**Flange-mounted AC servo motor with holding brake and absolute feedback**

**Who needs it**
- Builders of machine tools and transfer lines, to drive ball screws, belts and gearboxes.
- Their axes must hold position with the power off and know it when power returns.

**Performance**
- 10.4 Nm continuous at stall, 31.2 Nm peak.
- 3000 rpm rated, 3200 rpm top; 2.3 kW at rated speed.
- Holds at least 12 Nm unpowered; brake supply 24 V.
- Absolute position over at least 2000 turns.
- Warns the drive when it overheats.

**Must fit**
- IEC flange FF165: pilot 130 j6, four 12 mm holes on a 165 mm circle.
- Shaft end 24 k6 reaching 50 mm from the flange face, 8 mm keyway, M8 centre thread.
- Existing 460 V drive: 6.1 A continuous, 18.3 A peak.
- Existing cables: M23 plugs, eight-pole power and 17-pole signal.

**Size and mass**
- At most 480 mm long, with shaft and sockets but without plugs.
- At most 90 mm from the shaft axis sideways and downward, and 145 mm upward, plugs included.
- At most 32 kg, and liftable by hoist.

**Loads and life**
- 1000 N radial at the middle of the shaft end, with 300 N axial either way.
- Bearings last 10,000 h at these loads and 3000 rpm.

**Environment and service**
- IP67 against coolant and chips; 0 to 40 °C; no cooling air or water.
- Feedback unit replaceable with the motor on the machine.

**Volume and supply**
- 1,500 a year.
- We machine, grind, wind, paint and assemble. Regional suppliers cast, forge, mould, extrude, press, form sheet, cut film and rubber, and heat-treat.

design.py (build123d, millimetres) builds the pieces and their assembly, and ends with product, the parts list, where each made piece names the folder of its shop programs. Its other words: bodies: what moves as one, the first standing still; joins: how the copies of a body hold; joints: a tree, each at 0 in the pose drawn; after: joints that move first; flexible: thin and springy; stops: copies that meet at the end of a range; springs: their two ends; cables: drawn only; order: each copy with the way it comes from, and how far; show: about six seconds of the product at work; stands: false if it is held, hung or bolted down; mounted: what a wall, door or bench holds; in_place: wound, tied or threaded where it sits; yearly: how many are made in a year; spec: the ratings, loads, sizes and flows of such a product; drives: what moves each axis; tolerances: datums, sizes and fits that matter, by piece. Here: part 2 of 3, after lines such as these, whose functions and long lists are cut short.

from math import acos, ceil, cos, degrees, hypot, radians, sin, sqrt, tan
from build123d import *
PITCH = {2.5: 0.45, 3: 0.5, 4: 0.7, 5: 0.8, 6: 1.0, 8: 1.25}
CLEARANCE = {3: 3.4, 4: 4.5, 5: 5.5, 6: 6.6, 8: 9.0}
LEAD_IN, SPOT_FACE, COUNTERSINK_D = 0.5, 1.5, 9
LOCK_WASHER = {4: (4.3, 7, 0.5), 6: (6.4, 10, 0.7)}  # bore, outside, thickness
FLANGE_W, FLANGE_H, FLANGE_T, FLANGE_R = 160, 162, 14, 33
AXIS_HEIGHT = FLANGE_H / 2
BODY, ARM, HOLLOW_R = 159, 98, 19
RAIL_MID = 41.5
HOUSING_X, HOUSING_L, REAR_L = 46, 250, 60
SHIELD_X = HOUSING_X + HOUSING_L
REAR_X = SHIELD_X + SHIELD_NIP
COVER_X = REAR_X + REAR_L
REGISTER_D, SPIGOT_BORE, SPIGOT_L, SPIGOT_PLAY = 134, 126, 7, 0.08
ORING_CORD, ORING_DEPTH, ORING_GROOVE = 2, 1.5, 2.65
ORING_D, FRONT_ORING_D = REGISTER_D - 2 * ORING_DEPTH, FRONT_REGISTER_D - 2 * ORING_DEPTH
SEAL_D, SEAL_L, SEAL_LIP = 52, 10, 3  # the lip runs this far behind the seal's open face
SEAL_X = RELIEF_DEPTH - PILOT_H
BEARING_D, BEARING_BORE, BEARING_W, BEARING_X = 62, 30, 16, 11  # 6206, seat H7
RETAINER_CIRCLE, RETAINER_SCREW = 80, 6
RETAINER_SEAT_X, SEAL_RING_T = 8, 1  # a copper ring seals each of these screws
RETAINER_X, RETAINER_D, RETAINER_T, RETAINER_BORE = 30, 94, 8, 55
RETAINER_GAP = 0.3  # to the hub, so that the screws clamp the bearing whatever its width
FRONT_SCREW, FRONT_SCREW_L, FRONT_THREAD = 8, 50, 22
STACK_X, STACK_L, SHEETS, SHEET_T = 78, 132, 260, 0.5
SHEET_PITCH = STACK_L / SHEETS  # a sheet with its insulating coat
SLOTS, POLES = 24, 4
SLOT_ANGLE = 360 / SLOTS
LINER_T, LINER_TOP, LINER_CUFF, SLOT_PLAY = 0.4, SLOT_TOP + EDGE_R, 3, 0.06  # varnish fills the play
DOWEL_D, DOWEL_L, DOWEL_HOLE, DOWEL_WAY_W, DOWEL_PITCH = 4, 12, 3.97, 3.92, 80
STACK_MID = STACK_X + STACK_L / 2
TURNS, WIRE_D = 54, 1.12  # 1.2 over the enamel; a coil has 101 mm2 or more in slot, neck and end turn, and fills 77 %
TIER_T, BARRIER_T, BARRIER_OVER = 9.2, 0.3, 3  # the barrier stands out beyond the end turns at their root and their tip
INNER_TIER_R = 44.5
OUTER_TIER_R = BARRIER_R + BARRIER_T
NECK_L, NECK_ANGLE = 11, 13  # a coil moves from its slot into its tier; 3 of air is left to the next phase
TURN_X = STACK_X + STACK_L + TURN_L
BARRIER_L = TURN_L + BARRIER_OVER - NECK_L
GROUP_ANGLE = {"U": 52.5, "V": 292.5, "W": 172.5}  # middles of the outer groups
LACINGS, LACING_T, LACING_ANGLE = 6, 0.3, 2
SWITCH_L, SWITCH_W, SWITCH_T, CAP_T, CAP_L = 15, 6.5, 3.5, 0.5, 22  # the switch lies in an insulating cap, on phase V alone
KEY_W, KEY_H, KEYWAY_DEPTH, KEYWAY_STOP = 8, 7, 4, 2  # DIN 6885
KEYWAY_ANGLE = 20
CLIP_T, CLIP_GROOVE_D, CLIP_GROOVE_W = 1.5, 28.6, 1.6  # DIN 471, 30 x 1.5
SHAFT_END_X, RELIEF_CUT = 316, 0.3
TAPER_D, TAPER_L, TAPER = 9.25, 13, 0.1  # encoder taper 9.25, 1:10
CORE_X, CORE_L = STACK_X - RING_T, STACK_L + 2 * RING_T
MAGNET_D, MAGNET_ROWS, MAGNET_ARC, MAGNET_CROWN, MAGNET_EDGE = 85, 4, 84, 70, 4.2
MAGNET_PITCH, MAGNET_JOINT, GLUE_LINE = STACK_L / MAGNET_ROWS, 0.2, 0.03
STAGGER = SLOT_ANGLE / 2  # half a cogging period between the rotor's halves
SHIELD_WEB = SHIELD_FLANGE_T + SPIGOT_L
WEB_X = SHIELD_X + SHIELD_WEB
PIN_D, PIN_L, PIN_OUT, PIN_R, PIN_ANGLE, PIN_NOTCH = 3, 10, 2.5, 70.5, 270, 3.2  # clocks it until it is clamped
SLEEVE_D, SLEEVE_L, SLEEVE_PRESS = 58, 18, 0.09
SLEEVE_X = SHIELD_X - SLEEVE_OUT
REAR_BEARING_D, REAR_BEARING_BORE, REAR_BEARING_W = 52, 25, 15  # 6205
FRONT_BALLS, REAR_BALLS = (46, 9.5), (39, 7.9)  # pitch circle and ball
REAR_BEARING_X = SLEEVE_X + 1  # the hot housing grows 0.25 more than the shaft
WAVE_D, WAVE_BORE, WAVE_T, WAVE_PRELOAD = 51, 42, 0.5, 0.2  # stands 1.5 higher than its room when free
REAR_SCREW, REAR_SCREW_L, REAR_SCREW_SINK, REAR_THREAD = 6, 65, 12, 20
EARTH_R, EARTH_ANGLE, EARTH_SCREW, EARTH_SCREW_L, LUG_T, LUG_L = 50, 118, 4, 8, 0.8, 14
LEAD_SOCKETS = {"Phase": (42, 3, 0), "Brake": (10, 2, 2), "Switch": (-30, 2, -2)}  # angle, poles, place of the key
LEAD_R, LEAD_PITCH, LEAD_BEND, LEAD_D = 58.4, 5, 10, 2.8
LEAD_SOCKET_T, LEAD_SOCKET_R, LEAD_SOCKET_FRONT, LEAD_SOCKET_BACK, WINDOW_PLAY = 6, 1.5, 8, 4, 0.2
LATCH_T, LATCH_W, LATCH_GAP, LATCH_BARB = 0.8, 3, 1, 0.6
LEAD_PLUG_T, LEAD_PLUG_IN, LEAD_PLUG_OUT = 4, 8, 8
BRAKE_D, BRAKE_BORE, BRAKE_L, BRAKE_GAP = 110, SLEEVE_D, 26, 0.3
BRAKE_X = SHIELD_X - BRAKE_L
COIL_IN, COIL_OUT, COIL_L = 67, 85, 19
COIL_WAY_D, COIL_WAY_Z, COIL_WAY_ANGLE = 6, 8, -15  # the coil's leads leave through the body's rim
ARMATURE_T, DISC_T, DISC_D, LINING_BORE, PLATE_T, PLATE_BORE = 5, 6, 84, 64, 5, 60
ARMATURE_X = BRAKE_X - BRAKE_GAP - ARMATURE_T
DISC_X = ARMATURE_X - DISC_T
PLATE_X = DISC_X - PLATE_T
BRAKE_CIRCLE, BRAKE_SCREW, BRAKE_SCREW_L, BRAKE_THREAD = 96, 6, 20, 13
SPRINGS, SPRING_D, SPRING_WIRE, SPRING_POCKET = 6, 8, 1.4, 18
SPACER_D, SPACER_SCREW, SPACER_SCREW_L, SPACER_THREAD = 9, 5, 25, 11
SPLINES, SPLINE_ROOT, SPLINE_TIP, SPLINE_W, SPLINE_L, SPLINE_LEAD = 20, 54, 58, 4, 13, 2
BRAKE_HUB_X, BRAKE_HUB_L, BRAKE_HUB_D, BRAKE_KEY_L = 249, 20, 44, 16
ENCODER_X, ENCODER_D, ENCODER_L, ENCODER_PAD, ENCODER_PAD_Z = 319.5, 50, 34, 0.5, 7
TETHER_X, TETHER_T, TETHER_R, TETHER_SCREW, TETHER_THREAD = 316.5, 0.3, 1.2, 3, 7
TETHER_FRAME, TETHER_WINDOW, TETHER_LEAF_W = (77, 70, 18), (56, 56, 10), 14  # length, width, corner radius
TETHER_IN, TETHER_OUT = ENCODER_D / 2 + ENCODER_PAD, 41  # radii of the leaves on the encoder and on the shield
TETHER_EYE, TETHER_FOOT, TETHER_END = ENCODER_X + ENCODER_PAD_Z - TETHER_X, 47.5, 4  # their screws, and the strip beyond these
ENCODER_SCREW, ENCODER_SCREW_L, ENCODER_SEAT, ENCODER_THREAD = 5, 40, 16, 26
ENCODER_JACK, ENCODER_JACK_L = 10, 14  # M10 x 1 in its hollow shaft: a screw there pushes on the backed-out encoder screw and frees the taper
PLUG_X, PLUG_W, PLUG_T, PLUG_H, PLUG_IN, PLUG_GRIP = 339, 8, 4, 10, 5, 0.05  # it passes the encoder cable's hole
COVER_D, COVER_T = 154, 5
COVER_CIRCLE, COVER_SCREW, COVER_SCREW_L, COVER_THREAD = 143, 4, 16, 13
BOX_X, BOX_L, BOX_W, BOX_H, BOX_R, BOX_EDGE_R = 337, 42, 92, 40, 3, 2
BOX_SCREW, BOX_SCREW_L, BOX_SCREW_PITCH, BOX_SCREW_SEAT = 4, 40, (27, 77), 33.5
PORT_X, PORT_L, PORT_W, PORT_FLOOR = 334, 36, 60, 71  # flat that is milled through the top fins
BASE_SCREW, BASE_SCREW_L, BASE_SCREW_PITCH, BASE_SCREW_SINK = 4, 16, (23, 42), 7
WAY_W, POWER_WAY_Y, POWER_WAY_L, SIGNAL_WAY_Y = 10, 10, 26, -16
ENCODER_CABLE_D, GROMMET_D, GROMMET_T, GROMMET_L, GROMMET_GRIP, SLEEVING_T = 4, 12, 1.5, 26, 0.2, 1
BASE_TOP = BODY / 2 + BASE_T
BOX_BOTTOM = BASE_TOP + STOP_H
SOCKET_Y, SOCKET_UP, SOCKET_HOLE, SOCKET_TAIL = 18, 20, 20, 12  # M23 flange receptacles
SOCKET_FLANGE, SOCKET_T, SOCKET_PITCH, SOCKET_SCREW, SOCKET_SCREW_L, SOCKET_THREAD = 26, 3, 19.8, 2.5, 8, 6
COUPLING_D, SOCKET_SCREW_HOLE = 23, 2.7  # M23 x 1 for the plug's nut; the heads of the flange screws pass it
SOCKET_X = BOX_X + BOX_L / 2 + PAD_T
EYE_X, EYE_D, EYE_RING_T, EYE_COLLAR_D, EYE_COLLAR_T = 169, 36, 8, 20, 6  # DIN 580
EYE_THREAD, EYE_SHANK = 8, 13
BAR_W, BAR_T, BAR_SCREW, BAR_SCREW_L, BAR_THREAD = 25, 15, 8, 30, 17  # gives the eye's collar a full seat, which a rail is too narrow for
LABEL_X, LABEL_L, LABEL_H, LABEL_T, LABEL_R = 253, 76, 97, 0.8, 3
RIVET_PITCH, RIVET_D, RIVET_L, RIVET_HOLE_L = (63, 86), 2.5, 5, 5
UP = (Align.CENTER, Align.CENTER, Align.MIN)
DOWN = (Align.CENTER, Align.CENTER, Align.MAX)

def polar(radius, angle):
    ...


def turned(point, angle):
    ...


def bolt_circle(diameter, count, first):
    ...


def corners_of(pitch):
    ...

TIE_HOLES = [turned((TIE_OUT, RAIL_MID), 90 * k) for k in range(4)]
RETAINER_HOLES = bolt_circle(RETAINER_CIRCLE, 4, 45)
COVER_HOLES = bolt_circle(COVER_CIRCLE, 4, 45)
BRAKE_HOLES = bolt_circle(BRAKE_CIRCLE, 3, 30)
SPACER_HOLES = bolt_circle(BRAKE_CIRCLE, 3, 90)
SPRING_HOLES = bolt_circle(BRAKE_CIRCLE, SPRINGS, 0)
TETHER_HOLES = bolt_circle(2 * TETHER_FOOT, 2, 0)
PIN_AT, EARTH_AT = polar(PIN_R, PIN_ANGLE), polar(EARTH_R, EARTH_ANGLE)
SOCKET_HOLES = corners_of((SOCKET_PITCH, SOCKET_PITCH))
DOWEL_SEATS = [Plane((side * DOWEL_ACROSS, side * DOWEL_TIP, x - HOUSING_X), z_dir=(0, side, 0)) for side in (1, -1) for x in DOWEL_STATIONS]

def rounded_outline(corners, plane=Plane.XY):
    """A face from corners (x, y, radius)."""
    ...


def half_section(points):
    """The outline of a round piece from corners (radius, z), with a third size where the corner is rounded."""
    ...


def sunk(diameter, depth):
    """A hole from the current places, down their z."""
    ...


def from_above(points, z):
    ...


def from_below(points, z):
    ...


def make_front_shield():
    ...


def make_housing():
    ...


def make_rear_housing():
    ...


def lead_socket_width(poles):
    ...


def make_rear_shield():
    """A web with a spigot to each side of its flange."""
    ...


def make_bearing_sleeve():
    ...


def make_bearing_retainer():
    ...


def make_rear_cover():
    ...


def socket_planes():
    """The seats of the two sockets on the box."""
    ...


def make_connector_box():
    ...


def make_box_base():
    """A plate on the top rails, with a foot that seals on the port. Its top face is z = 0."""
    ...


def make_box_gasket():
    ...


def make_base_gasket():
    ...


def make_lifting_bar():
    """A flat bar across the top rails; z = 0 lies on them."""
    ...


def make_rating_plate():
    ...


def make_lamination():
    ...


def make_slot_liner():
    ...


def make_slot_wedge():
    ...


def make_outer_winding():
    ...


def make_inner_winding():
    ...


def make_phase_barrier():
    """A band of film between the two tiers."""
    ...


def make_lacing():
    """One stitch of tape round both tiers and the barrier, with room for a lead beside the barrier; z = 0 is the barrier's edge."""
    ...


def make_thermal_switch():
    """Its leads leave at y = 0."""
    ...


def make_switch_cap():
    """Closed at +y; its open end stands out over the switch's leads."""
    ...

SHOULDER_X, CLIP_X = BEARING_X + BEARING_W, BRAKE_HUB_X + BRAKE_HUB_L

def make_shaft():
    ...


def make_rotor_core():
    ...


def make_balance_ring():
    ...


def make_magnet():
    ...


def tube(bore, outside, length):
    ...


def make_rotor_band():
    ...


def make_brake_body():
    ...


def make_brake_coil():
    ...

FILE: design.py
def brake_plate(thickness, hole):
    with BuildPart() as plate:
        with BuildSketch():
            Circle(BRAKE_D / 2)
            Circle(PLATE_BORE / 2, mode=Mode.SUBTRACT)
            with Locations(*SPACER_HOLES):
                Circle(hole / 2, mode=Mode.SUBTRACT)
        extrude(amount=thickness)
    return plate.part


def make_brake_armature():
    return brake_plate(ARMATURE_T, SPACER_D + 0.1)


def make_brake_end_plate():
    with BuildPart() as plate:
        add(brake_plate(PLATE_T, CLEARANCE[SPACER_SCREW]))
        with from_below(SPACER_HOLES, 0):
            CounterSinkHole(CLEARANCE[SPACER_SCREW] / 2, 1.12 * SPACER_SCREW, PLATE_T, 90)
    return plate.part


def make_brake_spacer():
    return tube(CLEARANCE[SPACER_SCREW], SPACER_D, BRAKE_X - DISC_X)


def make_brake_spring():
    return tube(SPRING_D - 2 * SPRING_WIRE, SPRING_D, SPRING_POCKET + BRAKE_GAP)


def spline(play):
    with BuildSketch() as teeth:
        Circle(SPLINE_ROOT / 2 + play)
        with PolarLocations(SPLINE_ROOT / 2, SPLINES):
            Rectangle(SPLINE_TIP - SPLINE_ROOT + 2 * play, SPLINE_W + 2 * play)
    return teeth.sketch


def make_brake_disc():
    """A steel carrier with a lining on each side."""
    with BuildPart() as disc:
        revolve(half_section([(0, 1.5), (LINING_BORE / 2, 1.5), (LINING_BORE / 2, 0), (DISC_D / 2, 0), (DISC_D / 2, DISC_T),
                              (LINING_BORE / 2, DISC_T), (LINING_BORE / 2, DISC_T - 1.5), (0, DISC_T - 1.5)]), Axis.Z)
        extrude(spline(0.04), amount=DISC_T, mode=Mode.SUBTRACT)
    return disc.part


def make_brake_hub():
    """Its teeth are bevelled at the rear, where the disc finds them."""
    boss, tip, start = BRAKE_HUB_D / 2, SPLINE_TIP / 2, BRAKE_HUB_L - SPLINE_L
    with BuildPart() as hub:
        extrude(spline(0), amount=BRAKE_HUB_L)
        revolve(half_section([(0, 0), (boss, 0), (boss, start), (tip, start), (tip, BRAKE_HUB_L - SPLINE_LEAD - 1),
                              (SPLINE_ROOT / 2 - 1, BRAKE_HUB_L), (0, BRAKE_HUB_L)]), Axis.Z, mode=Mode.INTERSECT)
        with BuildSketch():
            Circle(BEARING_BORE / 2)
            Rectangle(KEY_W, BEARING_BORE / 2 - KEYWAY_DEPTH + KEY_H + 0.3, align=(Align.CENTER, Align.MIN))
        extrude(amount=BRAKE_HUB_L, mode=Mode.SUBTRACT)
    return hub.part


def make_brake_key():
    with BuildPart() as key:
        with BuildSketch():
            SlotOverall(BRAKE_KEY_L, KEY_W)
        extrude(amount=KEY_H)
    return key.part


# ---------------------------------------------------------------- Encoder

ENCODER_PADS = [Plane((0, side * TETHER_IN, ENCODER_PAD_Z), z_dir=(0, side, 0)) for side in (1, -1)]


def make_encoder_case():
    """Bearing neck, and a closed room for code disc and scanning board."""
    rim, neck = ENCODER_D / 2, 6.03
    with BuildPart() as case:
        revolve(half_section([(neck, 0), (rim, 0), (rim, ENCODER_L - 1), (rim - 1, ENCODER_L), (neck, ENCODER_L), (neck, ENCODER_L - 1.5),
                              (rim - 1.5, ENCODER_L - 1.5), (rim - 1.5, 10), (neck, 10)]), Axis.Z)
        with Locations(*ENCODER_PADS):
            Cylinder(3.5, ENCODER_PAD + 1, align=DOWN)
            sunk(TETHER_SCREW, TETHER_THREAD)
        with Locations(Plane((0, rim + 1, PLUG_X - ENCODER_X), x_dir=(1, 0, 0), z_dir=(0, 1, 0))):
            Box(PLUG_W + 3, PLUG_T + 3, PLUG_IN + 1.5, align=DOWN)
            Box(PLUG_W, PLUG_T, PLUG_IN, align=DOWN, mode=Mode.SUBTRACT)
    return case.part


def make_encoder_shaft():
    """Taper, hollow shaft and glass code disc; z = 0 is the end of the motor shaft."""
    tip, disc, top = TAPER_L - 1.5, ENCODER_X - SHAFT_END_X + 11, ENCODER_X - SHAFT_END_X + ENCODER_L - 0.5
    bore, jack, jack_end = CLEARANCE[ENCODER_SCREW] / 2, ENCODER_JACK / 2, top - ENCODER_JACK_L
    with BuildPart() as shaft:
        revolve(half_section([(bore, -tip), ((TAPER_D - TAPER * tip) / 2, -tip), ((TAPER_D + TAPER) / 2, 1), (6, 1), (6, disc), (21, disc), (21, disc + 1), (6, disc + 1),
                              (6, top), (jack, top), (jack, jack_end), (4.5, jack_end), (4.5, ENCODER_SEAT), (bore, ENCODER_SEAT)]), Axis.Z)
    return shaft.part


def make_encoder_board():
    with BuildPart() as board:
        add(tube(14, ENCODER_D - 3, 1.6))
        with Locations((0, -16, 0)):
            Box(8, 6, 1, align=DOWN)
        with Locations(*[(*polar(15, angle), 1.6) for angle in (200, 270, 340)]):
            Cylinder(6, 6, align=UP)
    return board.part


def make_encoder_plug():
    with BuildPart() as plug:
        Box(PLUG_W, PLUG_T + PLUG_GRIP, PLUG_H, align=UP)
        with Locations((0, PLUG_T / 2, PLUG_IN)):
            Box(3, 2, PLUG_H - PLUG_IN, align=UP)  # key
    return plug.part


def tether_frame():
    with BuildSketch() as frame:
        RectangleRounded(*TETHER_FRAME)
        RectangleRounded(*TETHER_WINDOW, mode=Mode.SUBTRACT)
    return frame.sketch


def make_encoder_tether():
    """A frame with two leaves folded back to the encoder and two forward to the shield. Each pair bends one way across, and all are stiff in twist."""
    t, tight, wide, foot = TETHER_T, TETHER_R, TETHER_R + TETHER_T, WEB_X - TETHER_X
    edge, window, toe, tip = TETHER_FRAME[0] / 2, TETHER_WINDOW[1] / 2, TETHER_FOOT + TETHER_END, TETHER_EYE + TETHER_END
    to_shield = rounded_outline([(edge, 0, 0), (TETHER_OUT, 0, tight), (TETHER_OUT, foot, wide), (toe, foot, 0), (toe, foot + t, 0),
                                 (TETHER_OUT + t, foot + t, tight), (TETHER_OUT + t, t, wide), (edge, t, 0)], Plane.XZ)
    to_encoder = rounded_outline([(window, 0, 0), (TETHER_IN, 0, wide), (TETHER_IN, tip, 0), (TETHER_IN + t, tip, 0), (TETHER_IN + t, t, tight), (window, t, 0)], Plane.YZ)
    with BuildPart() as tether:
        extrude(tether_frame(), amount=t)
        for turn in (Rot(0, 0, 0), Rot(0, 0, 180)):
            extrude(turn * to_shield, amount=TETHER_LEAF_W / 2, both=True)
            extrude(turn * to_encoder, amount=TETHER_LEAF_W / 2, both=True)
        with from_below(TETHER_HOLES, foot):
            sunk(CLEARANCE[TETHER_SCREW], t)
        with Locations(Plane.XZ * Pos(0, TETHER_EYE)):
            Hole(CLEARANCE[TETHER_SCREW] / 2, window)
    return tether.part


# ---------------------------------------------------------------- Standard parts

def inner_ring(bore, outside, width, pitch, ball):
    """A bearing's inner ring with its raceway."""
    with BuildPart() as ring:
        add(tube(bore, outside, width))
        with Locations((0, 0, width / 2)):
            Torus(pitch / 2, ball / 2 + 0.03, mode=Mode.SUBTRACT)
    return ring.part


def outer_ring(bore, outside, width, pitch, ball):
    with BuildPart() as ring:
        add(tube(bore, outside, width))
        chamfer(ring.edges().filter_by(GeomType.CIRCLE).group_by(SortBy.RADIUS)[-1], 0.3)
        with Locations((0, 0, width / 2)):
            Torus(pitch / 2, ball / 2)
    return ring.part


def make_front_inner_ring():
    return inner_ring(BEARING_BORE, 40, BEARING_W, *FRONT_BALLS)


def make_front_outer_ring():
    return outer_ring(40.1, BEARING_D, BEARING_W, *FRONT_BALLS)


def make_rear_inner_ring():
    return inner_ring(REAR_BEARING_BORE, 34, REAR_BEARING_W, *REAR_BALLS)


def make_rear_outer_ring():
    return outer_ring(34.1, REAR_BEARING_D, REAR_BEARING_W, *REAR_BALLS)


def make_shaft_seal():
    """Its open side, with the sprung lip, faces the driven machine."""
    rim, lip = SEAL_D / 2, BEARING_BORE / 2
    with BuildPart() as seal:
        revolve(half_section([(rim, 0), (rim, SEAL_L - LEAD_IN), (rim - LEAD_IN, SEAL_L), (lip + 1, SEAL_L), (lip + 1, SEAL_LIP + 3), (lip - 0.3, SEAL_LIP), (lip + 0.7, SEAL_LIP - 1.5),
                              (lip + 2.2, SEAL_LIP - 1.5), (lip + 3, SEAL_LIP - 0.5), (lip + 2.5, SEAL_L - 2), (rim - 2, SEAL_L - 2), (rim - 2, 0)]), Axis.Z)
    return seal.part


def make_circlip():
    with BuildPart() as clip:
        with BuildSketch():
            with Locations((0, 0.8)):
                Circle(17)
            with Locations((0, -16.5)):
                RectangleRounded(13, 6, 2)
            Circle(CLIP_GROOVE_D / 2, mode=Mode.SUBTRACT)
            Rectangle(2, 20, align=(Align.CENTER, Align.MAX), mode=Mode.SUBTRACT)
            with Locations((-3.5, -16.7), (3.5, -16.7)):
                Circle(1, mode=Mode.SUBTRACT)
        extrude(amount=CLIP_T)
    return clip.part


def make_wave_spring():
    """Four waves, drawn a little higher than their room behind the rear bearing."""
    rise = SLEEVE_X + SLEEVE_L - REAR_BEARING_X - REAR_BEARING_W + WAVE_PRELOAD - WAVE_T
    step = (WAVE_D + WAVE_BORE) / 8
    crests = [(k * step, rise * (k % 2)) for k in range(-3, 4)]
    with BuildPart() as spring:
        with BuildSketch(Plane.XZ):
            with BuildLine():
                for lift in (0, WAVE_T):
                    Spline(*[(x, z + lift) for x, z in crests], tangents=[(1, 0), (1, 0)])
                for x, z in (crests[0], crests[-1]):
                    Line((x, z), (x, z + WAVE_T))
            make_face()
        extrude(amount=WAVE_D, both=True)
        add(Pos(0, 0, -1) * tube(WAVE_BORE, WAVE_D, rise + 3), mode=Mode.INTERSECT)
    return spring.part


def o_ring(bore):
    with BuildPart() as ring:
        Torus((bore + ORING_CORD) / 2, ORING_CORD / 2)
    return ring.part


def make_o_ring():
    return o_ring(ORING_D)


def make_front_o_ring():
    return o_ring(FRONT_ORING_D)


def cap_screw(size, length):
    """ISO 4762"""
    head, key = {2.5: (4.5, 2), 3: (5.5, 2.5), 4: (7, 3), 5: (8.5, 4), 6: (10, 5), 8: (13, 6)}[size]
    with BuildPart() as screw:
        Cylinder(head / 2, size, align=UP)
        chamfer(screw.edges().group_by(Axis.Z)[-1], size / 10)
        Cylinder(size / 2, length, align=DOWN)
        chamfer(screw.edges().group_by(Axis.Z)[0], PITCH[size] / 2)
        with BuildSketch(Plane.XY.offset(size)):
            RegularPolygon(key / 2, 6, major_radius=False)
        extrude(amount=-0.55 * size, mode=Mode.SUBTRACT)
    return screw.part


def countersunk_screw(size, length):
    """ISO 10642"""
    shank, head, key = size / 2, 1.12 * size, {4: 2.5, 5: 3}[size]
    with BuildPart() as screw:
        revolve(half_section([(0, 0), (head, 0), (shank, shank - head), (shank, -length), (0, -length)]), Axis.Z)
        with BuildSketch():
            RegularPolygon(key / 2, 6, major_radius=False)
        extrude(amount=-0.45 * size, mode=Mode.SUBTRACT)
    return screw.part


def make_dowel():
    """ISO 2338"""
    with BuildPart() as dowel:
        Cylinder(DOWEL_D / 2, DOWEL_L, align=UP)
        chamfer(dowel.edges().filter_by(GeomType.CIRCLE), DOWEL_D / 10)
    return dowel.part


def make_lifting_eye():
    """A forged eye bolt, DIN 580; z = 0 is the seat of its collar."""
    shank, collar = EYE_THREAD / 2, EYE_COLLAR_D / 2
    with BuildPart() as eye:
        revolve(half_section([(0, -EYE_SHANK), (shank - 0.6, -EYE_SHANK), (shank, 0.6 - EYE_SHANK), (shank, 0), (collar, 0), (collar, EYE_COLLAR_T), (0, EYE_COLLAR_T)]), Axis.Z)
        with Locations(Pos(0, 0, EYE_D / 2) * Rot(90, 0, 0)):
            Torus((EYE_D - EYE_RING_T) / 2, EYE_RING_T / 2)
    return eye.part


def make_drive_rivet():
    with BuildPart() as rivet:
        Cylinder(0.9 * RIVET_D, 0.6 * RIVET_D, align=UP)
        fillet(rivet.edges().group_by(Axis.Z)[-1], 0.55 * RIVET_D)
        Cylinder(RIVET_D / 2, RIVET_L, align=DOWN)
    return rivet.part


def receptacle(pins, pin_d):
    """M23 x 1 flange receptacle, keyed; z = 0 is its seat."""
    with BuildPart() as socket:
        with BuildSketch():
            RectangleRounded(SOCKET_FLANGE, SOCKET_FLANGE, 3)
            with Locations(*SOCKET_HOLES):
                Circle(SOCKET_SCREW_HOLE / 2, mode=Mode.SUBTRACT)
        extrude(amount=SOCKET_T)
        revolve(half_section([(0, -SOCKET_TAIL), (SOCKET_HOLE / 2 - 0.1, -SOCKET_TAIL), (SOCKET_HOLE / 2 - 0.1, 0), (10.5, 0), (10.5, 9),
                              (COUPLING_D / 2, 10), (COUPLING_D / 2, 21), (9.5, 21), (9.5, 8), (0, 8)]), Axis.Z)
        with from_above(pins, 8):
            Cylinder(pin_d / 2, 9, align=UP)
        with Locations((0, 9.3, 8)):
            Box(2, 1.6, 12, align=UP)
    return socket.part


POWER_PINS = bolt_circle(12, 8, 22.5)


def make_power_socket():
    return receptacle(POWER_PINS, 2)


def make_feedback_socket():
    return receptacle(bolt_circle(14, 12, 15) + bolt_circle(7, 5, 90), 1)


def make_grommet():  # slit along one side to go over the cable
    """A rubber bush that grips the encoder cable; z = 0 is the top of the box base."""
    bore, shank, depth = ENCODER_CABLE_D / 2, (WAY_W + GROMMET_GRIP) / 2, GROMMET_L
    with BuildPart() as grommet:
        revolve(half_section([(bore, -depth), (shank - 1, -depth), (shank, 1 - depth), (shank, 0), (GROMMET_D / 2, 0), (GROMMET_D / 2, GROMMET_T), (bore, GROMMET_T)]), Axis.Z)
    return grommet.part


def make_port_sleeving():
    with BuildPart() as sleeving:
        with BuildSketch():
            SlotOverall(POWER_WAY_L + GROMMET_GRIP, WAY_W + GROMMET_GRIP, rotation=90)
            SlotOverall(POWER_WAY_L - 2 * SLEEVING_T, WAY_W - 2 * SLEEVING_T, rotation=90, mode=Mode.SUBTRACT)
        extrude(amount=-GROMMET_L)
    return sleeving.part


def plug_nose(poles, key, grip=0):
    """The section of a lead plug where it enters its socket, with its key."""
    with BuildSketch() as nose:
        Rectangle(LEAD_PLUG_T + grip, poles * LEAD_PITCH - 1)
        with Locations((LEAD_PLUG_T / 2, key)):
            Rectangle(1, 1.5)
    return nose.sketch


def lead_socket(name):
    """A panel socket with a stop before the web and a latch at each end behind it; z = 0 is its stop."""
    _, poles, key = LEAD_SOCKETS[name]
    half, back, root = lead_socket_width(poles) / 2, SHIELD_WEB + LEAD_SOCKET_BACK, 2
    catch, tip = SHIELD_WEB + WINDOW_PLAY / 2, SHIELD_WEB + 3
    latch = rounded_outline([(half - LATCH_T, root, 0), (half, root, 0), (half, catch, 0), (half + LATCH_BARB, catch, 0), (half, tip, 0), (half - LATCH_T, tip, 0)], Plane.YZ)
    with BuildPart() as socket:
        with BuildSketch(Plane.XY.offset(-LEAD_SOCKET_FRONT)):
            RectangleRounded(LEAD_SOCKET_T, 2 * half, LEAD_SOCKET_R)
        extrude(amount=LEAD_SOCKET_FRONT + root)
        with BuildSketch():
            RectangleRounded(LEAD_SOCKET_T, 2 * half + 3, LEAD_SOCKET_R)
        extrude(amount=-2)
        Box(LEAD_SOCKET_T, 2 * (half - LATCH_T - LATCH_GAP), back, align=UP)
        for turn in (Rot(0, 0, 0), Rot(0, 0, 180)):
            extrude(turn * latch, amount=LATCH_W / 2, both=True)
        extrude(Pos(0, 0, back) * plug_nose(poles, key), amount=-LEAD_PLUG_IN, mode=Mode.SUBTRACT)
    return socket.part


def lead_plug(name):
    """z = 0 is the socket's mouth."""
    _, poles, key = LEAD_SOCKETS[name]
    with BuildPart() as plug:
        Box(LEAD_SOCKET_T, poles * LEAD_PITCH + 1, LEAD_PLUG_OUT, align=UP)
        extrude(plug_nose(poles, key, PLUG_GRIP), amount=-LEAD_PLUG_IN)
    return plug.part


def make_phase_socket():
    return lead_socket("Phase")


def make_brake_socket():
    return lead_socket("Brake")


def make_switch_socket():
    return lead_socket("Switch")


def make_phase_plug():
    return lead_plug("Phase")


def make_brake_plug():
    return lead_plug("Brake")


def make_switch_plug():
    return lead_plug("Switch")


def make_seal_ring():  # DIN 7603 A
    return tube(6.2, 9.9, SEAL_RING_T)


def make_lock_washer():
    return tube(*LOCK_WASHER[4])


def make_rear_lock_washer():
    return tube(*LOCK_WASHER[REAR_SCREW])


def make_spring_pin():
    return tube(PIN_D - 1.2, PIN_D, PIN_L)


def make_earth_lug():
    with BuildPart() as lug:
        with BuildSketch():
            Circle(4)
            Rectangle(4, LUG_L, align=(Align.CENTER, Align.MIN))
            Circle(EARTH_SCREW / 2 + 0.15, mode=Mode.SUBTRACT)
        extrude(amount=LUG_T)
        with Locations((0, LUG_L, 0)):
            Box(4, 6, 4, align=(Align.CENTER, Align.MAX, Align.MIN))
    return lug.part


# ---------------------------------------------------------------- Assembly

def at(station, point=(0, 0), angle=0):
    """A place on the motor for a piece whose z runs rearward along the shaft."""
    return Plane.YZ.location * Pos(point[0], AXIS_HEIGHT + point[1], station) * Rot(0, 0, angle)


def on_top(x, y, height):
    return Pos(x, y, AXIS_HEIGHT + height)


FORWARD = Rot(180, 0, 0)  # turns a screw so that its head faces the shaft end
BOX_PLACE = on_top(BOX_X, 0, BOX_BOTTOM)
LABEL_PLACE = Plane((LABEL_X, BODY / 2, AXIS_HEIGHT), x_dir=(-1, 0, 0), z_dir=(0, 1, 0)).location
BARRIER_STATIONS = (STACK_X - NECK_L - BARRIER_L, STACK_X + STACK_L + NECK_L)
LACING_ANGLES = [1.5 * SLOT_ANGLE + 360 * k / LACINGS for k in range(LACINGS)]
SWITCH_R, SWITCH_ANGLE, SWITCH_Y = OUTER_TIER_R + TIER_T / 2, GROUP_ANGLE["V"], CAP_L / 2 - CAP_T - SWITCH_L
SWITCH_PLACE = at(TURN_X, polar(SWITCH_R, SWITCH_ANGLE), SWITCH_ANGLE)
MAGNET_PLACES = [(STACK_X + MAGNET_JOINT / 2 + row * MAGNET_PITCH, 360 * pole / POLES + STAGGER * (2 * row // MAGNET_ROWS)) for row in range(MAGNET_ROWS) for pole in range(POLES)]
EARTH_PLACE = at(WEB_X, EARTH_AT, -90)
LOCK_T, REAR_LOCK_T = LOCK_WASHER[4][2], LOCK_WASHER[REAR_SCREW][2]
BASE_SEATS = [on_top(PORT_X + x, y, BASE_TOP - BASE_SCREW_SINK) for x, y in corners_of(BASE_SCREW_PITCH)]
BOX_SEATS = [BOX_PLACE * Pos(x, y, BOX_SCREW_SEAT) for x, y in corners_of(BOX_SCREW_PITCH)]
LEAD_PLACES = {name: at(SHIELD_X, polar(LEAD_R, angle), angle) for name, (angle, _, _) in LEAD_SOCKETS.items()}
MATED = Pos(0, 0, SHIELD_WEB + LEAD_SOCKET_BACK)
PLUG_UP = ENCODER_D / 2 + 1 - PLUG_IN

if __name__ == "__main__":
    lamination, liner, wedge, magnet = make_lamination(), make_slot_liner(), make_slot_wedge(), make_magnet()
    outer, inner, barrier, lacing = make_outer_winding(), make_inner_winding(), make_phase_barrier(), make_lacing()
    ring, circlip, washer = make_balance_ring(), make_circlip(), make_lock_washer()
    assembly = Compound(children=[
        at(HOUSING_X) * make_housing(),  # Housing-1
        at(0) * make_front_shield(),  # Front shield-1
        at(REAR_X) * make_rear_housing(),  # Rear housing-1
        at(SHIELD_X) * make_rear_shield(),  # Rear shield-1
        at(SLEEVE_X) * make_bearing_sleeve(),  # Bearing sleeve-1
        at(COVER_X) * make_rear_cover(),  # Rear cover-1
        at(RETAINER_X + RETAINER_GAP) * make_bearing_retainer(),  # Bearing retainer-1
        at(HOUSING_X + SPIGOT_L / 2) * make_front_o_ring(),  # Front O-ring-1
        *[at(x - SPIGOT_L / 2) * make_o_ring() for x in (SHIELD_X, WEB_X, COVER_X)],  # O-ring
        at(SHIELD_X + PIN_OUT - PIN_L, PIN_AT) * make_spring_pin(),  # Spring pin-1
        *[at(FLANGE_T, p) * FORWARD * cap_screw(FRONT_SCREW, FRONT_SCREW_L) for p in TIE_HOLES],  # Front screw
        *[at(COVER_X - REAR_SCREW_SINK, p) * make_rear_lock_washer() for p in TIE_HOLES],  # Rear lock washer
        *[at(COVER_X - REAR_SCREW_SINK + REAR_LOCK_T, p) * cap_screw(REAR_SCREW, REAR_SCREW_L) for p in TIE_HOLES],  # Rear screw
        *[at(RETAINER_SEAT_X - SEAL_RING_T, p) * make_seal_ring() for p in RETAINER_HOLES],  # Sealing ring
        *[at(RETAINER_SEAT_X - SEAL_RING_T, p) * FORWARD * cap_screw(RETAINER_SCREW, 30) for p in RETAINER_HOLES],  # Retainer screw
        *[at(COVER_X + COVER_T - 0.02, p) * countersunk_screw(COVER_SCREW, COVER_SCREW_L) for p in COVER_HOLES],  # Cover screw
        at(SEAL_X) * make_shaft_seal(),  # Shaft seal-1
        at(BEARING_X) * make_front_outer_ring(),  # Front bearing outer ring-1
        at(BEARING_X) * make_front_inner_ring(),  # Front bearing inner ring-1
        at(REAR_BEARING_X) * make_rear_outer_ring(),  # Rear bearing outer ring-1
        at(REAR_BEARING_X) * make_rear_inner_ring(),  # Rear bearing inner ring-1
        at(REAR_BEARING_X + REAR_BEARING_W - WAVE_PRELOAD / 2) * make_wave_spring(),  # Wave spring-1
        *[at(STACK_X + k * SHEET_PITCH) * lamination for k in range(SHEETS)],  # Lamination
        *[at(HOUSING_X) * seat.location * make_dowel() for seat in DOWEL_SEATS],  # Stator dowel
        *[at(STACK_X - LINER_CUFF, angle=k * SLOT_ANGLE) * liner for k in range(SLOTS)],  # Slot liner
        *[at(STACK_X - LINER_CUFF, angle=k * SLOT_ANGLE) * wedge for k in range(SLOTS)],  # Slot wedge
        *[at(STACK_MID, angle=angle) * outer for angle in GROUP_ANGLE.values()],  # Outer winding

        *[at(STACK_MID, angle=angle + 180) * inner for angle in GROUP_ANGLE.values()],  # Inner winding
        *[at(x) * barrier for x in BARRIER_STATIONS],  # Phase barrier
        *[at(x, angle=angle) * lacing for x in BARRIER_STATIONS for angle in LACING_ANGLES],  # Lacing
        SWITCH_PLACE * make_switch_cap(),  # Switch cap-1
        SWITCH_PLACE * Pos(0, SWITCH_Y, CAP_T) * make_thermal_switch(),  # Thermal switch-1
        at(0, angle=KEYWAY_ANGLE) * make_shaft(),  # Shaft-1
        at(CORE_X) * make_rotor_core(),  # Rotor core-1
        *[at(x) * ring for x in (CORE_X, STACK_X + STACK_L)],  # Balance ring
        *[at(station, angle=angle) * magnet for station, angle in MAGNET_PLACES],  # Magnet
        at(CORE_X) * make_rotor_band(),  # Rotor band-1
        *[at(x) * circlip for x in (BEARING_X - CLIP_T, CLIP_X)],  # Circlip
        at(BRAKE_HUB_X + BRAKE_HUB_L / 2, angle=KEYWAY_ANGLE) * Pos(0, BEARING_BORE / 2 - KEYWAY_DEPTH) * Rot(-90, 0, 90) * make_brake_key(),  # Brake key-1
        at(BRAKE_HUB_X, angle=KEYWAY_ANGLE) * make_brake_hub(),  # Brake hub-1
        at(DISC_X, angle=KEYWAY_ANGLE) * make_brake_disc(),  # Brake disc-1
        at(BRAKE_X) * make_brake_body(),  # Brake body-1
        at(BRAKE_X + 1) * make_brake_coil(),  # Brake coil-1
        at(ARMATURE_X) * make_brake_armature(),  # Brake armature-1
        at(PLATE_X) * make_brake_end_plate(),  # Brake end plate-1
        *[at(DISC_X, p) * make_brake_spacer() for p in SPACER_HOLES],  # Brake spacer
        *[at(PLATE_X, p) * FORWARD * countersunk_screw(SPACER_SCREW, SPACER_SCREW_L) for p in SPACER_HOLES],  # Brake plate screw
        *[at(BRAKE_X - BRAKE_GAP, p) * make_brake_spring() for p in SPRING_HOLES],  # Brake spring
        *[at(WEB_X, p) * cap_screw(BRAKE_SCREW, BRAKE_SCREW_L) for p in BRAKE_HOLES],  # Brake screw
        at(ENCODER_X) * make_encoder_case(),  # Encoder case-1
        at(ENCODER_X + 14) * make_encoder_board(),  # Encoder board-1
        at(SHAFT_END_X) * make_encoder_shaft(),  # Encoder shaft-1
        at(SHAFT_END_X + ENCODER_SEAT) * cap_screw(ENCODER_SCREW, ENCODER_SCREW_L),  # Encoder screw-1
        at(TETHER_X) * make_encoder_tether(),  # Encoder tether-1
        *[at(ENCODER_X) * pad.location * Pos(0, 0, TETHER_T) * cap_screw(TETHER_SCREW, 6) for pad in ENCODER_PADS],  # Tether screw
        *[at(WEB_X + TETHER_T, p) * cap_screw(TETHER_SCREW, 6) for p in TETHER_HOLES],  # Tether screw
        on_top(PLUG_X, 0, PLUG_UP) * Rot(0, 0, 90) * make_encoder_plug(),  # Encoder plug-1
        on_top(PORT_X, 0, PORT_FLOOR) * make_base_gasket(),  # Base gasket-1
        on_top(BOX_X, 0, BASE_TOP) * make_box_base(),  # Box base-1
        *[seat * washer for seat in (*BASE_SEATS, *BOX_SEATS, EARTH_PLACE * Pos(0, 0, LUG_T))],  # Lock washer
        *[seat * Pos(0, 0, LOCK_T) * cap_screw(BASE_SCREW, BASE_SCREW_L) for seat in BASE_SEATS],  # Base screw
        EARTH_PLACE * make_earth_lug(),  # Earth lug-1
        EARTH_PLACE * Pos(0, 0, LUG_T + LOCK_T) * cap_screw(EARTH_SCREW, EARTH_SCREW_L),  # Earth screw-1
        LEAD_PLACES["Phase"] * make_phase_socket(),  # Phase socket-1
        LEAD_PLACES["Brake"] * make_brake_socket(),  # Brake socket-1
        LEAD_PLACES["Switch"] * make_switch_socket(),  # Switch socket-1
        LEAD_PLACES["Phase"] * MATED * make_phase_plug(),  # Phase plug-1
        LEAD_PLACES["Brake"] * MATED * make_brake_plug(),  # Brake plug-1
        LEAD_PLACES["Switch"] * MATED * make_switch_plug(),  # Switch plug-1
        on_top(PORT_X, POWER_WAY_Y, BASE_TOP) * make_port_sleeving(),  # Port sleeving-1
        on_top(PORT_X, SIGNAL_WAY_Y, BASE_TOP) * make_grommet(),  # Cable grommet-1
        on_top(BOX_X, 0, BASE_TOP) * make_box_gasket(),  # Box gasket-1
        BOX_PLACE * make_connector_box(),  # Connector box-1
        *[seat * Pos(0, 0, LOCK_T) * cap_screw(BOX_SCREW, BOX_SCREW_L) for seat in BOX_SEATS],  # Box screw
        BOX_PLACE * socket_planes()[0].location * make_power_socket(),  # Power socket-1
        BOX_PLACE * socket_planes()[1].location * make_feedback_socket(),  # Feedback socket-1
        *[BOX_PLACE * seat.location * Pos(x, y, SOCKET_T) * cap_screw(SOCKET_SCREW, SOCKET_SCREW_L) for seat in socket_planes() for x, y in SOCKET_HOLES],  # Socket screw
        on_top(EYE_X, 0, BODY / 2) * make_lifting_bar(),  # Lifting bar-1
        *[on_top(EYE_X, side * RAIL_MID, BODY / 2 + BAR_T) * cap_screw(BAR_SCREW, BAR_SCREW_L) for side in (1, -1)],  # Bar screw
        on_top(EYE_X, 0, BODY / 2 + BAR_T) * make_lifting_eye(),  # Lifting eye-1
        LABEL_PLACE * make_rating_plate(),  # Rating plate-1
        *[LABEL_PLACE * Pos(x, y, LABEL_T) * make_drive_rivet() for x, y in corners_of(RIVET_PITCH)],  # Drive rivet
    ])


def copies(name, count):
    return [f"{name}-{k + 1}" for k in range(count)]


def female(size, points, start, end):
    return [{"male": False, "d": size, "pitch": PITCH[size], "from": [x, y, start], "to": [x, y, end]} for x, y in points]


def point(station, across=(0, 0)):
    return [station, across[0], AXIS_HEIGHT + across[1]]


REARWARD, FRONTWARD, UPWARD = [1, 0, 0], [-1, 0, 0], [0, 0, 1]
PAINT, EARTH = "#3c3b39 paint", "#9acd32"
BRAKE = "spring-set holding brake 13.6 Nm, 24 V 1 A, 110 x 42, bore 58 H8"
ENCODER = "optical multi-turn encoder 1024 sin/cos, 4096 turns, 7 to 12 V, 50 x 35, hollow shaft with jacking thread M10 x 1"
WIRE = f"enamelled copper wire {WIRE_D} class H, 2 coils of {TURNS} turns, 460 V motor winding, "
LAMINATIONS, LINERS, WEDGES = copies("Lamination", SHEETS), copies("Slot liner", SLOTS), copies("Slot wedge", SLOTS)
MAGNETS, BRAKE_SPRINGS, DOWELS = copies("Magnet", MAGNET_ROWS * POLES), copies("Brake spring", SPRINGS), copies("Stator dowel", 4)
BRAKE_PARTS = ["Brake body-1", "Brake coil-1", "Brake armature-1", "Brake disc-1", "Brake end plate-1", *copies("Brake spacer", 3), *copies("Brake plate screw", 3), *BRAKE_SPRINGS]
WINDINGS = {f"{tier} winding-{k + 1}": angle + opposite for tier, opposite in (("Outer", 0), ("Inner", 180)) for k, angle in enumerate(GROUP_ANGLE.values())}
SLOT_WINDING = {round(middle / SLOT_ANGLE + side) % SLOTS: name for name, middle in WINDINGS.items() for side in (-3.5, -2.5, 2.5, 3.5)}
LOOP_X, PIGTAIL_X = TURN_X + LEAD_BEND, WEB_X + LEAD_SOCKET_BACK + LEAD_PLUG_OUT


def cable(d, colour, *through):
    return {"d": d, "finish": colour + " plastic", "through": list(through)}


def axial(station, across, way=1):
    return ["frame", point(station, across), [way, 0, 0]]


def round_about(station, radius, start, end):
    """A stretch of lead round the axis, from one angle to another."""
    steps, ahead = max(ceil(abs(end - start) / 30), 1), 90 if end > start else -90
    angles = [start + (end - start) * k / steps for k in range(steps + 1)]
    return [["frame", point(station, polar(radius, angle)), [0, *polar(1, angle + ahead)]] for angle in angles]


def contact(name, pole):
    """The place of one contact of a lead socket and its plug, and its angle."""
    angle, poles, _ = LEAD_SOCKETS[name]
    across = (pole - (poles - 1) / 2) * LEAD_PITCH
    return turned((LEAD_R, across), angle), angle + degrees(across / LEAD_R)


def looped_lead(d, colour, first, start, turn, radius, name, pole):
    """From the end turns round the brake, and back to its socket: the loop lets the rear shield come 70 out with the leads on."""
    place, end = contact(name, pole)
    bend = degrees(LEAD_BEND / radius) * (1 if turn > end else -1)
    return cable(d, colour, *first, *round_about(LOOP_X, radius, start + bend, turn), axial(LOOP_X + LEAD_BEND, polar(radius, turn + bend)),
                 *round_about(LOOP_X + 2 * LEAD_BEND, radius, turn, end + bend), axial(SHIELD_X - LEAD_SOCKET_FRONT, place))


def phase_lead(colour, start, turn, radius, pole):
    return looped_lead(LEAD_D, colour, [axial(TURN_X, polar(SWITCH_R, start))], start, turn, radius, "Phase", pole)


def laced_lead(colour, start, stitch, turn, radius, pole):
    """A phase that starts far from its socket lies along the barrier, laced and varnished, as far as one stitch; only its loop is free."""
    laced = round_about(TURN_X + LEAD_D / 2, OUTER_TIER_R + LEAD_D / 2, start, stitch)
    return looped_lead(LEAD_D, colour, laced, stitch - degrees(LEAD_BEND / radius), turn, radius, "Phase", pole)


def switch_lead(across, pole):
    """Out of the switch's cap, to the side of the phase leads."""
    first = [["frame", point(TURN_X + CAP_T + SWITCH_T / 2, turned((SWITCH_R + across, y), SWITCH_ANGLE)), [0, *polar(1, SWITCH_ANGLE - 90)]] for y in (SWITCH_Y, -CAP_L / 2)]
    return looped_lead(2, "white", first, SWITCH_ANGLE - 385, -135, SWITCH_R + across, "Switch", pole)


def brake_lead(colour, off, radius, pole):
    """From the coil straight out through the brake's body, and round to its socket."""
    station, (place, end) = BRAKE_X + COIL_WAY_Z + off, contact("Brake", pole)
    out = [["frame", point(station, polar(r, COIL_WAY_ANGLE)), [0, *polar(1, COIL_WAY_ANGLE)]] for r in (COIL_OUT / 2, BRAKE_D / 2)]
    return cable(1.6, colour, *out, *round_about(station, radius, COIL_WAY_ANGLE + 6, end - 9), axial(SHIELD_X - LEAD_SOCKET_FRONT, place))


def link(start, end, from_r, over_r):
    """A sleeved end of the wire, over the barrier and the lacing to a group of the inner tier."""
    bend = 6 if end > start else -6
    return cable(1.6, "white", axial(TURN_X, polar(from_r, start)), *round_about(TURN_X + BARRIER_OVER + 2, over_r, start + bend, end - bend),
                 axial(TURN_X, polar(INNER_TIER_R + TIER_T / 2, end), -1))


def pigtail(d, colour, y, pin, *first):
    """From behind the rear shield, up through the port, to a contact of the power socket."""
    pin_y, pin_up = POWER_PINS[pin]
    return cable(d, colour, *first, *[["frame", point(PORT_X, (y, up)), UPWARD] for up in (BASE_TOP - GROMMET_L, BASE_TOP)],
                 axial(SOCKET_X - SOCKET_TAIL, (SOCKET_Y + pin_y, BOX_BOTTOM + SOCKET_UP + pin_up)))


def from_plug(name, pole, radius=None):
    """Out of a lead plug; with a radius, on round the encoder."""
    place, angle = contact(name, pole)
    return [axial(PIGTAIL_X, place), *(round_about(PORT_X + 4, radius, angle + 20, 55) if radius else [])]


product = {
    "name": "AC servo motor with holding brake, FF165, 10.4 Nm",
    "yearly": 1500,
    "pieces": {
        "Housing": {"folder": "housing", "material": "aluminium 6063-T6", "finish": PAINT},
        "Front shield": {"folder": "front_shield", "material": "cast iron", "finish": "#6f625a paint"},
        "Rear housing": {"folder": "rear_housing", "material": "aluminium 6063-T6", "finish": PAINT},
        "Rear shield": {"folder": "rear_shield", "material": "aluminium A356", "finish": "aluminium"},
        "Bearing sleeve": {"folder": "bearing_sleeve", "material": "steel C45", "finish": "steel"},
        "Rear cover": {"folder": "rear_cover", "material": "aluminium A356", "finish": PAINT},
        "Bearing retainer": {"folder": "bearing_retainer", "material": "steel C45", "finish": "blackened steel"},
        "Connector box": {"folder": "connector_box", "material": "aluminium A356", "finish": PAINT},
        "Box base": {"folder": "box_base", "material": "aluminium 6061-T6", "finish": PAINT},
        "Box gasket": {"folder": "box_gasket", "material": "rubber NBR", "finish": "black rubber"},
        "Base gasket": {"folder": "base_gasket", "material": "rubber NBR", "finish": "black rubber"},
        "Rating plate": {"folder": "rating_plate", "material": "aluminium 5052-H32", "finish": "aluminium"},
        "Lifting bar": {"folder": "lifting_bar", "material": "structural steel S355", "finish": PAINT, "threads": female(EYE_THREAD, [(0, 0)], BAR_T, 0)},
        "Lamination": {"folder": "lamination", "material": "electrical steel M400-50A", "finish": "steel"},  # the strip comes insulated on both sides with weldable core plate C-5
        "Slot liner": {"folder": "slot_liner", "material": "PET", "finish": "white plastic", "flexible": True},  # polyester laminate of class F, as wedge and barrier
        "Slot wedge": {"folder": "slot_wedge", "material": "PET", "finish": "white plastic", "flexible": True},
        "Phase barrier": {"folder": "phase_barrier", "material": "PET", "finish": "white plastic", "flexible": True},
        "Shaft": {"folder": "shaft", "material": "steel C45", "finish": "steel"},
        "Rotor core": {"folder": "rotor_core", "material": "structural steel S355", "finish": "steel"},
        "Balance ring": {"folder": "balance_ring", "material": "aluminium 6061-T6", "finish": "aluminium"},
        "Encoder tether": {"folder": "encoder_tether", "material": "stainless spring steel 301", "finish": "stainless steel"},
        "Outer winding": {"bought": WIRE + "outer tier", "material": "copper", "finish": "copper", "grams": 505},
        "Inner winding": {"bought": WIRE + "inner tier", "material": "copper", "finish": "copper", "grams": 475},
        "Lacing": {"bought": "polyester lacing tape 2 x 0.3", "finish": "white plastic", "material": "fabric", "grams": 0.1},  # one running tape at each end
        "Thermal switch": {"bought": "bimetal winding thermostat, normally closed, 140 C, 250 V 2.5 A, with double-insulated 600 V leads", "finish": "steel", "grams": 2},
        "Switch cap": {"bought": "aramid and polyester insulating cap 7.5 x 4.5 x 22, two layers, reinforced insulation, 4 kV", "finish": "white plastic", "material": "PET", "grams": 0.3},
        "Magnet": {"bought": "La-Co ferrite arc magnet, 450 mT, 430 kA/m, 85 x 68.5 x 32.8, 84 degrees", "finish": "dark grey plastic", "material": "ferrite", "grams": 71},
        "Rotor band": {"bought": "glass fibre banding tape with epoxy resin, 0.5", "finish": "#c8b878 plastic", "material": "glass fibre", "grams": 38},
        "Front bearing outer ring": {"bought": "ball bearing 6206-2RS C3, 30 x 62 x 16", "finish": "steel", "material": "steel", "grams": 140},
        "Front bearing inner ring": {"bought": "ball bearing 6206-2RS C3, 30 x 62 x 16", "finish": "steel", "material": "steel", "grams": 60},
        "Rear bearing outer ring": {"bought": "ball bearing 6205-2RS C3, 25 x 52 x 15", "finish": "steel", "material": "steel", "grams": 90},
        "Rear bearing inner ring": {"bought": "ball bearing 6205-2RS C3, 25 x 52 x 15", "finish": "steel", "material": "steel", "grams": 40},
        "Wave spring": {"bought": "wave spring washer 51 x 42 x 0.5 for 6205, 3.5 high, 140 N at 2", "finish": "blackened steel", "material": "spring steel", "grams": 3, "flexible": True},
        "Circlip": {"bought": "circlip DIN 471 30 x 1.5", "finish": "blackened steel", "material": "spring steel", "grams": 3, "flexible": True},
        "Shaft seal": {"bought": "radial shaft seal FKM 30 x 52 x 10", "finish": "black rubber", "material": "rubber FKM", "grams": 24},  # its lip runs at about 110 C
        "O-ring": {"bought": f"ORING {ORING_D:g}x{ORING_CORD}"},
        "Front O-ring": {"bought": f"ORING {FRONT_ORING_D:g}x{ORING_CORD}"},
        "Brake key": {"bought": "parallel key DIN 6885 A 8 x 7 x 16", "finish": "steel", "material": "steel", "grams": 6},
        "Brake hub": {"bought": "splined brake hub 58 x 20, bore 30 H7 with keyway", "finish": "steel", "material": "steel", "grams": 215},
        "Brake body": {"bought": BRAKE, "finish": "zinc steel", "material": "steel", "grams": 1010,
                       "threads": female(BRAKE_SCREW, BRAKE_HOLES, BRAKE_L, BRAKE_L - BRAKE_THREAD) + female(SPACER_SCREW, SPACER_HOLES, 0, SPACER_THREAD)},
        "Brake coil": {"bought": BRAKE, "finish": "black plastic", "grams": 235},  # potted in epoxy
        "Brake armature": {"bought": BRAKE, "finish": "steel", "material": "steel", "grams": 255},
        "Brake disc": {"bought": BRAKE, "finish": "#5a4632 plastic", "grams": 85},
        "Brake end plate": {"bought": BRAKE, "finish": "zinc steel", "material": "steel", "grams": 255},
        "Brake spacer": {"bought": BRAKE, "finish": "steel", "material": "steel", "grams": 4},
        "Brake plate screw": {"bought": BRAKE, "finish": "blackened steel", "material": "steel", "grams": 6},
        "Brake spring": {"bought": BRAKE, "finish": "steel", "material": "spring steel", "grams": 2},
        "Encoder case": {"bought": ENCODER, "finish": "aluminium", "material": "aluminium", "grams": 120,
                         "threads": [{"male": False, "d": TETHER_SCREW, "pitch": PITCH[TETHER_SCREW], "from": [0, side * TETHER_IN, ENCODER_PAD_Z],
                                      "to": [0, side * (TETHER_IN - TETHER_THREAD), ENCODER_PAD_Z]} for side in (1, -1)]},
        "Encoder board": {"bought": ENCODER, "finish": "green plastic", "grams": 15},
        "Encoder shaft": {"bought": ENCODER, "finish": "stainless steel", "material": "stainless steel", "grams": 25},
        "Encoder plug": {"bought": "keyed 8-pole encoder plug", "finish": "white plastic", "material": "PA6", "grams": 2},
        "Power socket": {"bought": "M23 power connector, flange socket with O-ring, 8 poles, 630 V 30 A, IP67", "finish": "nickel", "material": "zinc", "grams": 55},
        "Feedback socket": {"bought": "M23 signal connector, flange socket with O-ring, 17 poles, IP67", "finish": "nickel", "material": "zinc", "grams": 50},
        "Earth lug": {"bought": "crimp ring terminal M4, 1.5 mm2, protective earth", "finish": "zinc steel", "material": "copper", "grams": 1},
        "Cable grommet": {"bought": "split rubber cable grommet for a 10 hole and a 4 cable", "finish": "black rubber", "material": "rubber NBR", "grams": 2},
        "Port sleeving": {"bought": f"silicone sleeving 18 x 1, cut to {GROMMET_L}", "finish": "black rubber", "material": "silicone", "grams": 2},
        **{f"{name} {half}": {"bought": f"keyed crimp {kind}, {poles} poles, pitch {LEAD_PITCH}, 600 V 20 A, 130 C", "finish": "white plastic", "material": "PA6 V0", "grams": poles}
           for name, (_, poles, _) in LEAD_SOCKETS.items() for half, kind in (("socket", "panel socket"), ("plug", "plug"))},
        "Sealing ring": {"bought": "copper sealing ring DIN 7603 A 6 x 10 x 1", "finish": "copper", "material": "copper", "grams": 0.4},
        "Lock washer": {"bought": "ribbed lock washer 4.3 x 7 x 0.5", "finish": "zinc steel", "material": "spring steel", "grams": 0.1},  # both sizes come captive on their screws
        "Rear lock washer": {"bought": "ribbed lock washer 6.4 x 10 x 0.7", "finish": "zinc steel", "material": "spring steel", "grams": 0.3},
        "Spring pin": {"bought": "spring pin ISO 8752 3 x 10", "finish": "blackened steel", "material": "spring steel", "grams": 0.4},
        "Stator dowel": {"bought": f"ISO2338 {DOWEL_D}x{DOWEL_L}"},
        "Lifting eye": {"bought": "forged eye bolt DIN 580 M8", "finish": "zinc steel", "material": "steel", "grams": 50,
                        "threads": [{"male": True, "d": EYE_THREAD, "pitch": PITCH[EYE_THREAD], "from": [0, 0, 0], "to": [0, 0, -EYE_SHANK]}]},
        "Drive rivet": {"bought": "grooved drive rivet ISO 8746 2.5 x 5", "finish": "zinc steel", "material": "steel", "grams": 0.3},
        # Screws without a lock washer or nut go in with a medium thread locker.
        "Front screw": {"bought": f"ISO4762 M{FRONT_SCREW}x{FRONT_SCREW_L}", "finish": "blackened steel"},
        "Rear screw": {"bought": f"ISO4762 M{REAR_SCREW}x{REAR_SCREW_L}", "finish": "blackened steel"},
        "Retainer screw": {"bought": f"ISO4762 M{RETAINER_SCREW}x30", "finish": "blackened steel"},
        "Bar screw": {"bought": f"ISO4762 M{BAR_SCREW}x{BAR_SCREW_L}", "finish": "blackened steel"},
        "Cover screw": {"bought": f"ISO10642 M{COVER_SCREW}x{COVER_SCREW_L}"},
        "Brake screw": {"bought": f"ISO4762 M{BRAKE_SCREW}x{BRAKE_SCREW_L}"},
        "Encoder screw": {"bought": f"ISO4762 M{ENCODER_SCREW}x{ENCODER_SCREW_L}"},
        "Tether screw": {"bought": f"ISO4762 M{TETHER_SCREW}x6"},
        "Base screw": {"bought": f"ISO4762 M{BASE_SCREW}x{BASE_SCREW_L}"},
        "Earth screw": {"bought": f"ISO4762 M{EARTH_SCREW}x{EARTH_SCREW_L}"},
        "Box screw": {"bought": f"ISO4762 M{BOX_SCREW}x{BOX_SCREW_L}"},
        "Socket screw": {"bought": f"ISO4762 M{SOCKET_SCREW}x{SOCKET_SCREW_L}"},
    },
    "bodies": {  # the brake disc also floats along its splines
        "frame": ["Housing-1"],
        "rotor": ["Shaft-1", "Rotor core-1", *copies("Balance ring", 2), *MAGNETS, "Rotor band-1", *copies("Circlip", 2), "Front bearing inner ring-1",
                  "Rear bearing inner ring-1", "Brake key-1", "Brake hub-1", "Brake disc-1", "Encoder shaft-1", "Encoder screw-1"],
        "armature": ["Brake armature-1"],
    },
    "joins": [
        *[[sheet, behind, "weld"] for sheet, behind in zip(LAMINATIONS, LAMINATIONS[1:])],  # four seams along the pack
        *[[LAMINATIONS[k], "Housing-1", "press"] for k in (0, SHEETS // 2, -1)],  # every sheet is shrunk in
        *[[part[k], name, "glue"] for part in (LINERS, WEDGES) for k, name in SLOT_WINDING.items()],  # impregnating varnish
        *[[liner, LAMINATIONS[SHEETS // 2], "glue"] for liner in LINERS],  # varnished to every sheet
        *[[band, name, "glue"] for band in copies("Phase barrier", 2) for name in WINDINGS],
        *[[stitch, name, "tie"] for stitch, angle in zip(copies("Lacing", 2 * LACINGS), 2 * LACING_ANGLES)
          for name, middle in WINDINGS.items() if name.startswith("Outer") and cos(radians(angle - middle)) > 0.5],
        ["Switch cap-1", "Outer winding-2", "glue"],
        ["Thermal switch-1", "Switch cap-1", "glue"],
        ["Rotor core-1", "Shaft-1", "press"],  # core, rings and bearings go on warm
        *[[ring, "Rotor core-1", "press"] for ring in copies("Balance ring", 2)],
        *[[magnet, "Rotor core-1", "glue"] for magnet in MAGNETS],
        *[["Rotor band-1", under, "glue"] for under in MAGNETS + copies("Balance ring", 2)],
        ["Front bearing inner ring-1", "Shaft-1", "press"],
        ["Rear bearing inner ring-1", "Shaft-1", "press"],
        ["Shaft seal-1", "Front shield-1", "press"],
        *[[pin, "Housing-1", "press"] for pin in ("Spring pin-1", *DOWELS)],
        ["Bearing sleeve-1", "Rear shield-1", "press"],
        ["Encoder plug-1", "Encoder case-1", "press"],  # it latches
        *[[f"{name} socket-1", "Rear shield-1", "snap"] for name in LEAD_SOCKETS],
        *[[f"{name} plug-1", f"{name} socket-1", "press"] for name in LEAD_SOCKETS],  # they latch
        ["Port sleeving-1", "Box base-1", "press"],
        ["Cable grommet-1", "Box base-1", "press"],
        *[[rivet, "Housing-1", "press"] for rivet in copies("Drive rivet", 4)],
    ],
    "joints": [
        {"name": "brake", "type": "slide", "on": "frame", "moves": "armature", "at": point(ARMATURE_X), "axis": REARWARD, "range": [0, BRAKE_GAP]},  # drawn back by the coil
        {"name": "shaft", "type": "hinge", "on": "frame", "moves": "rotor", "at": point(BEARING_X + BEARING_W / 2), "axis": REARWARD, "after": {"brake": BRAKE_GAP}},
    ],
    "stops": [
        {"joint": "brake", "at": 0, "between": ["Brake armature-1", "Brake disc-1"]},
        {"joint": "brake", "at": BRAKE_GAP, "between": ["Brake armature-1", "Brake body-1"]},
    ],
    "springs": [{"copy": spring, "from": ["armature", point(BRAKE_X - BRAKE_GAP, p)], "to": ["frame", point(BRAKE_X + SPRING_POCKET, p)]} for spring, p in zip(BRAKE_SPRINGS, SPRING_HOLES)],
    "drives": [
        {"joint": "shaft", "by": ["Outer winding-1", "Magnet-1"], "rated": 10.4, "peak": 31.2, "speed": 3200 * 6, "brake": True},  # within 6.1 A and 18.3 A, by all windings and all magnets
    ],
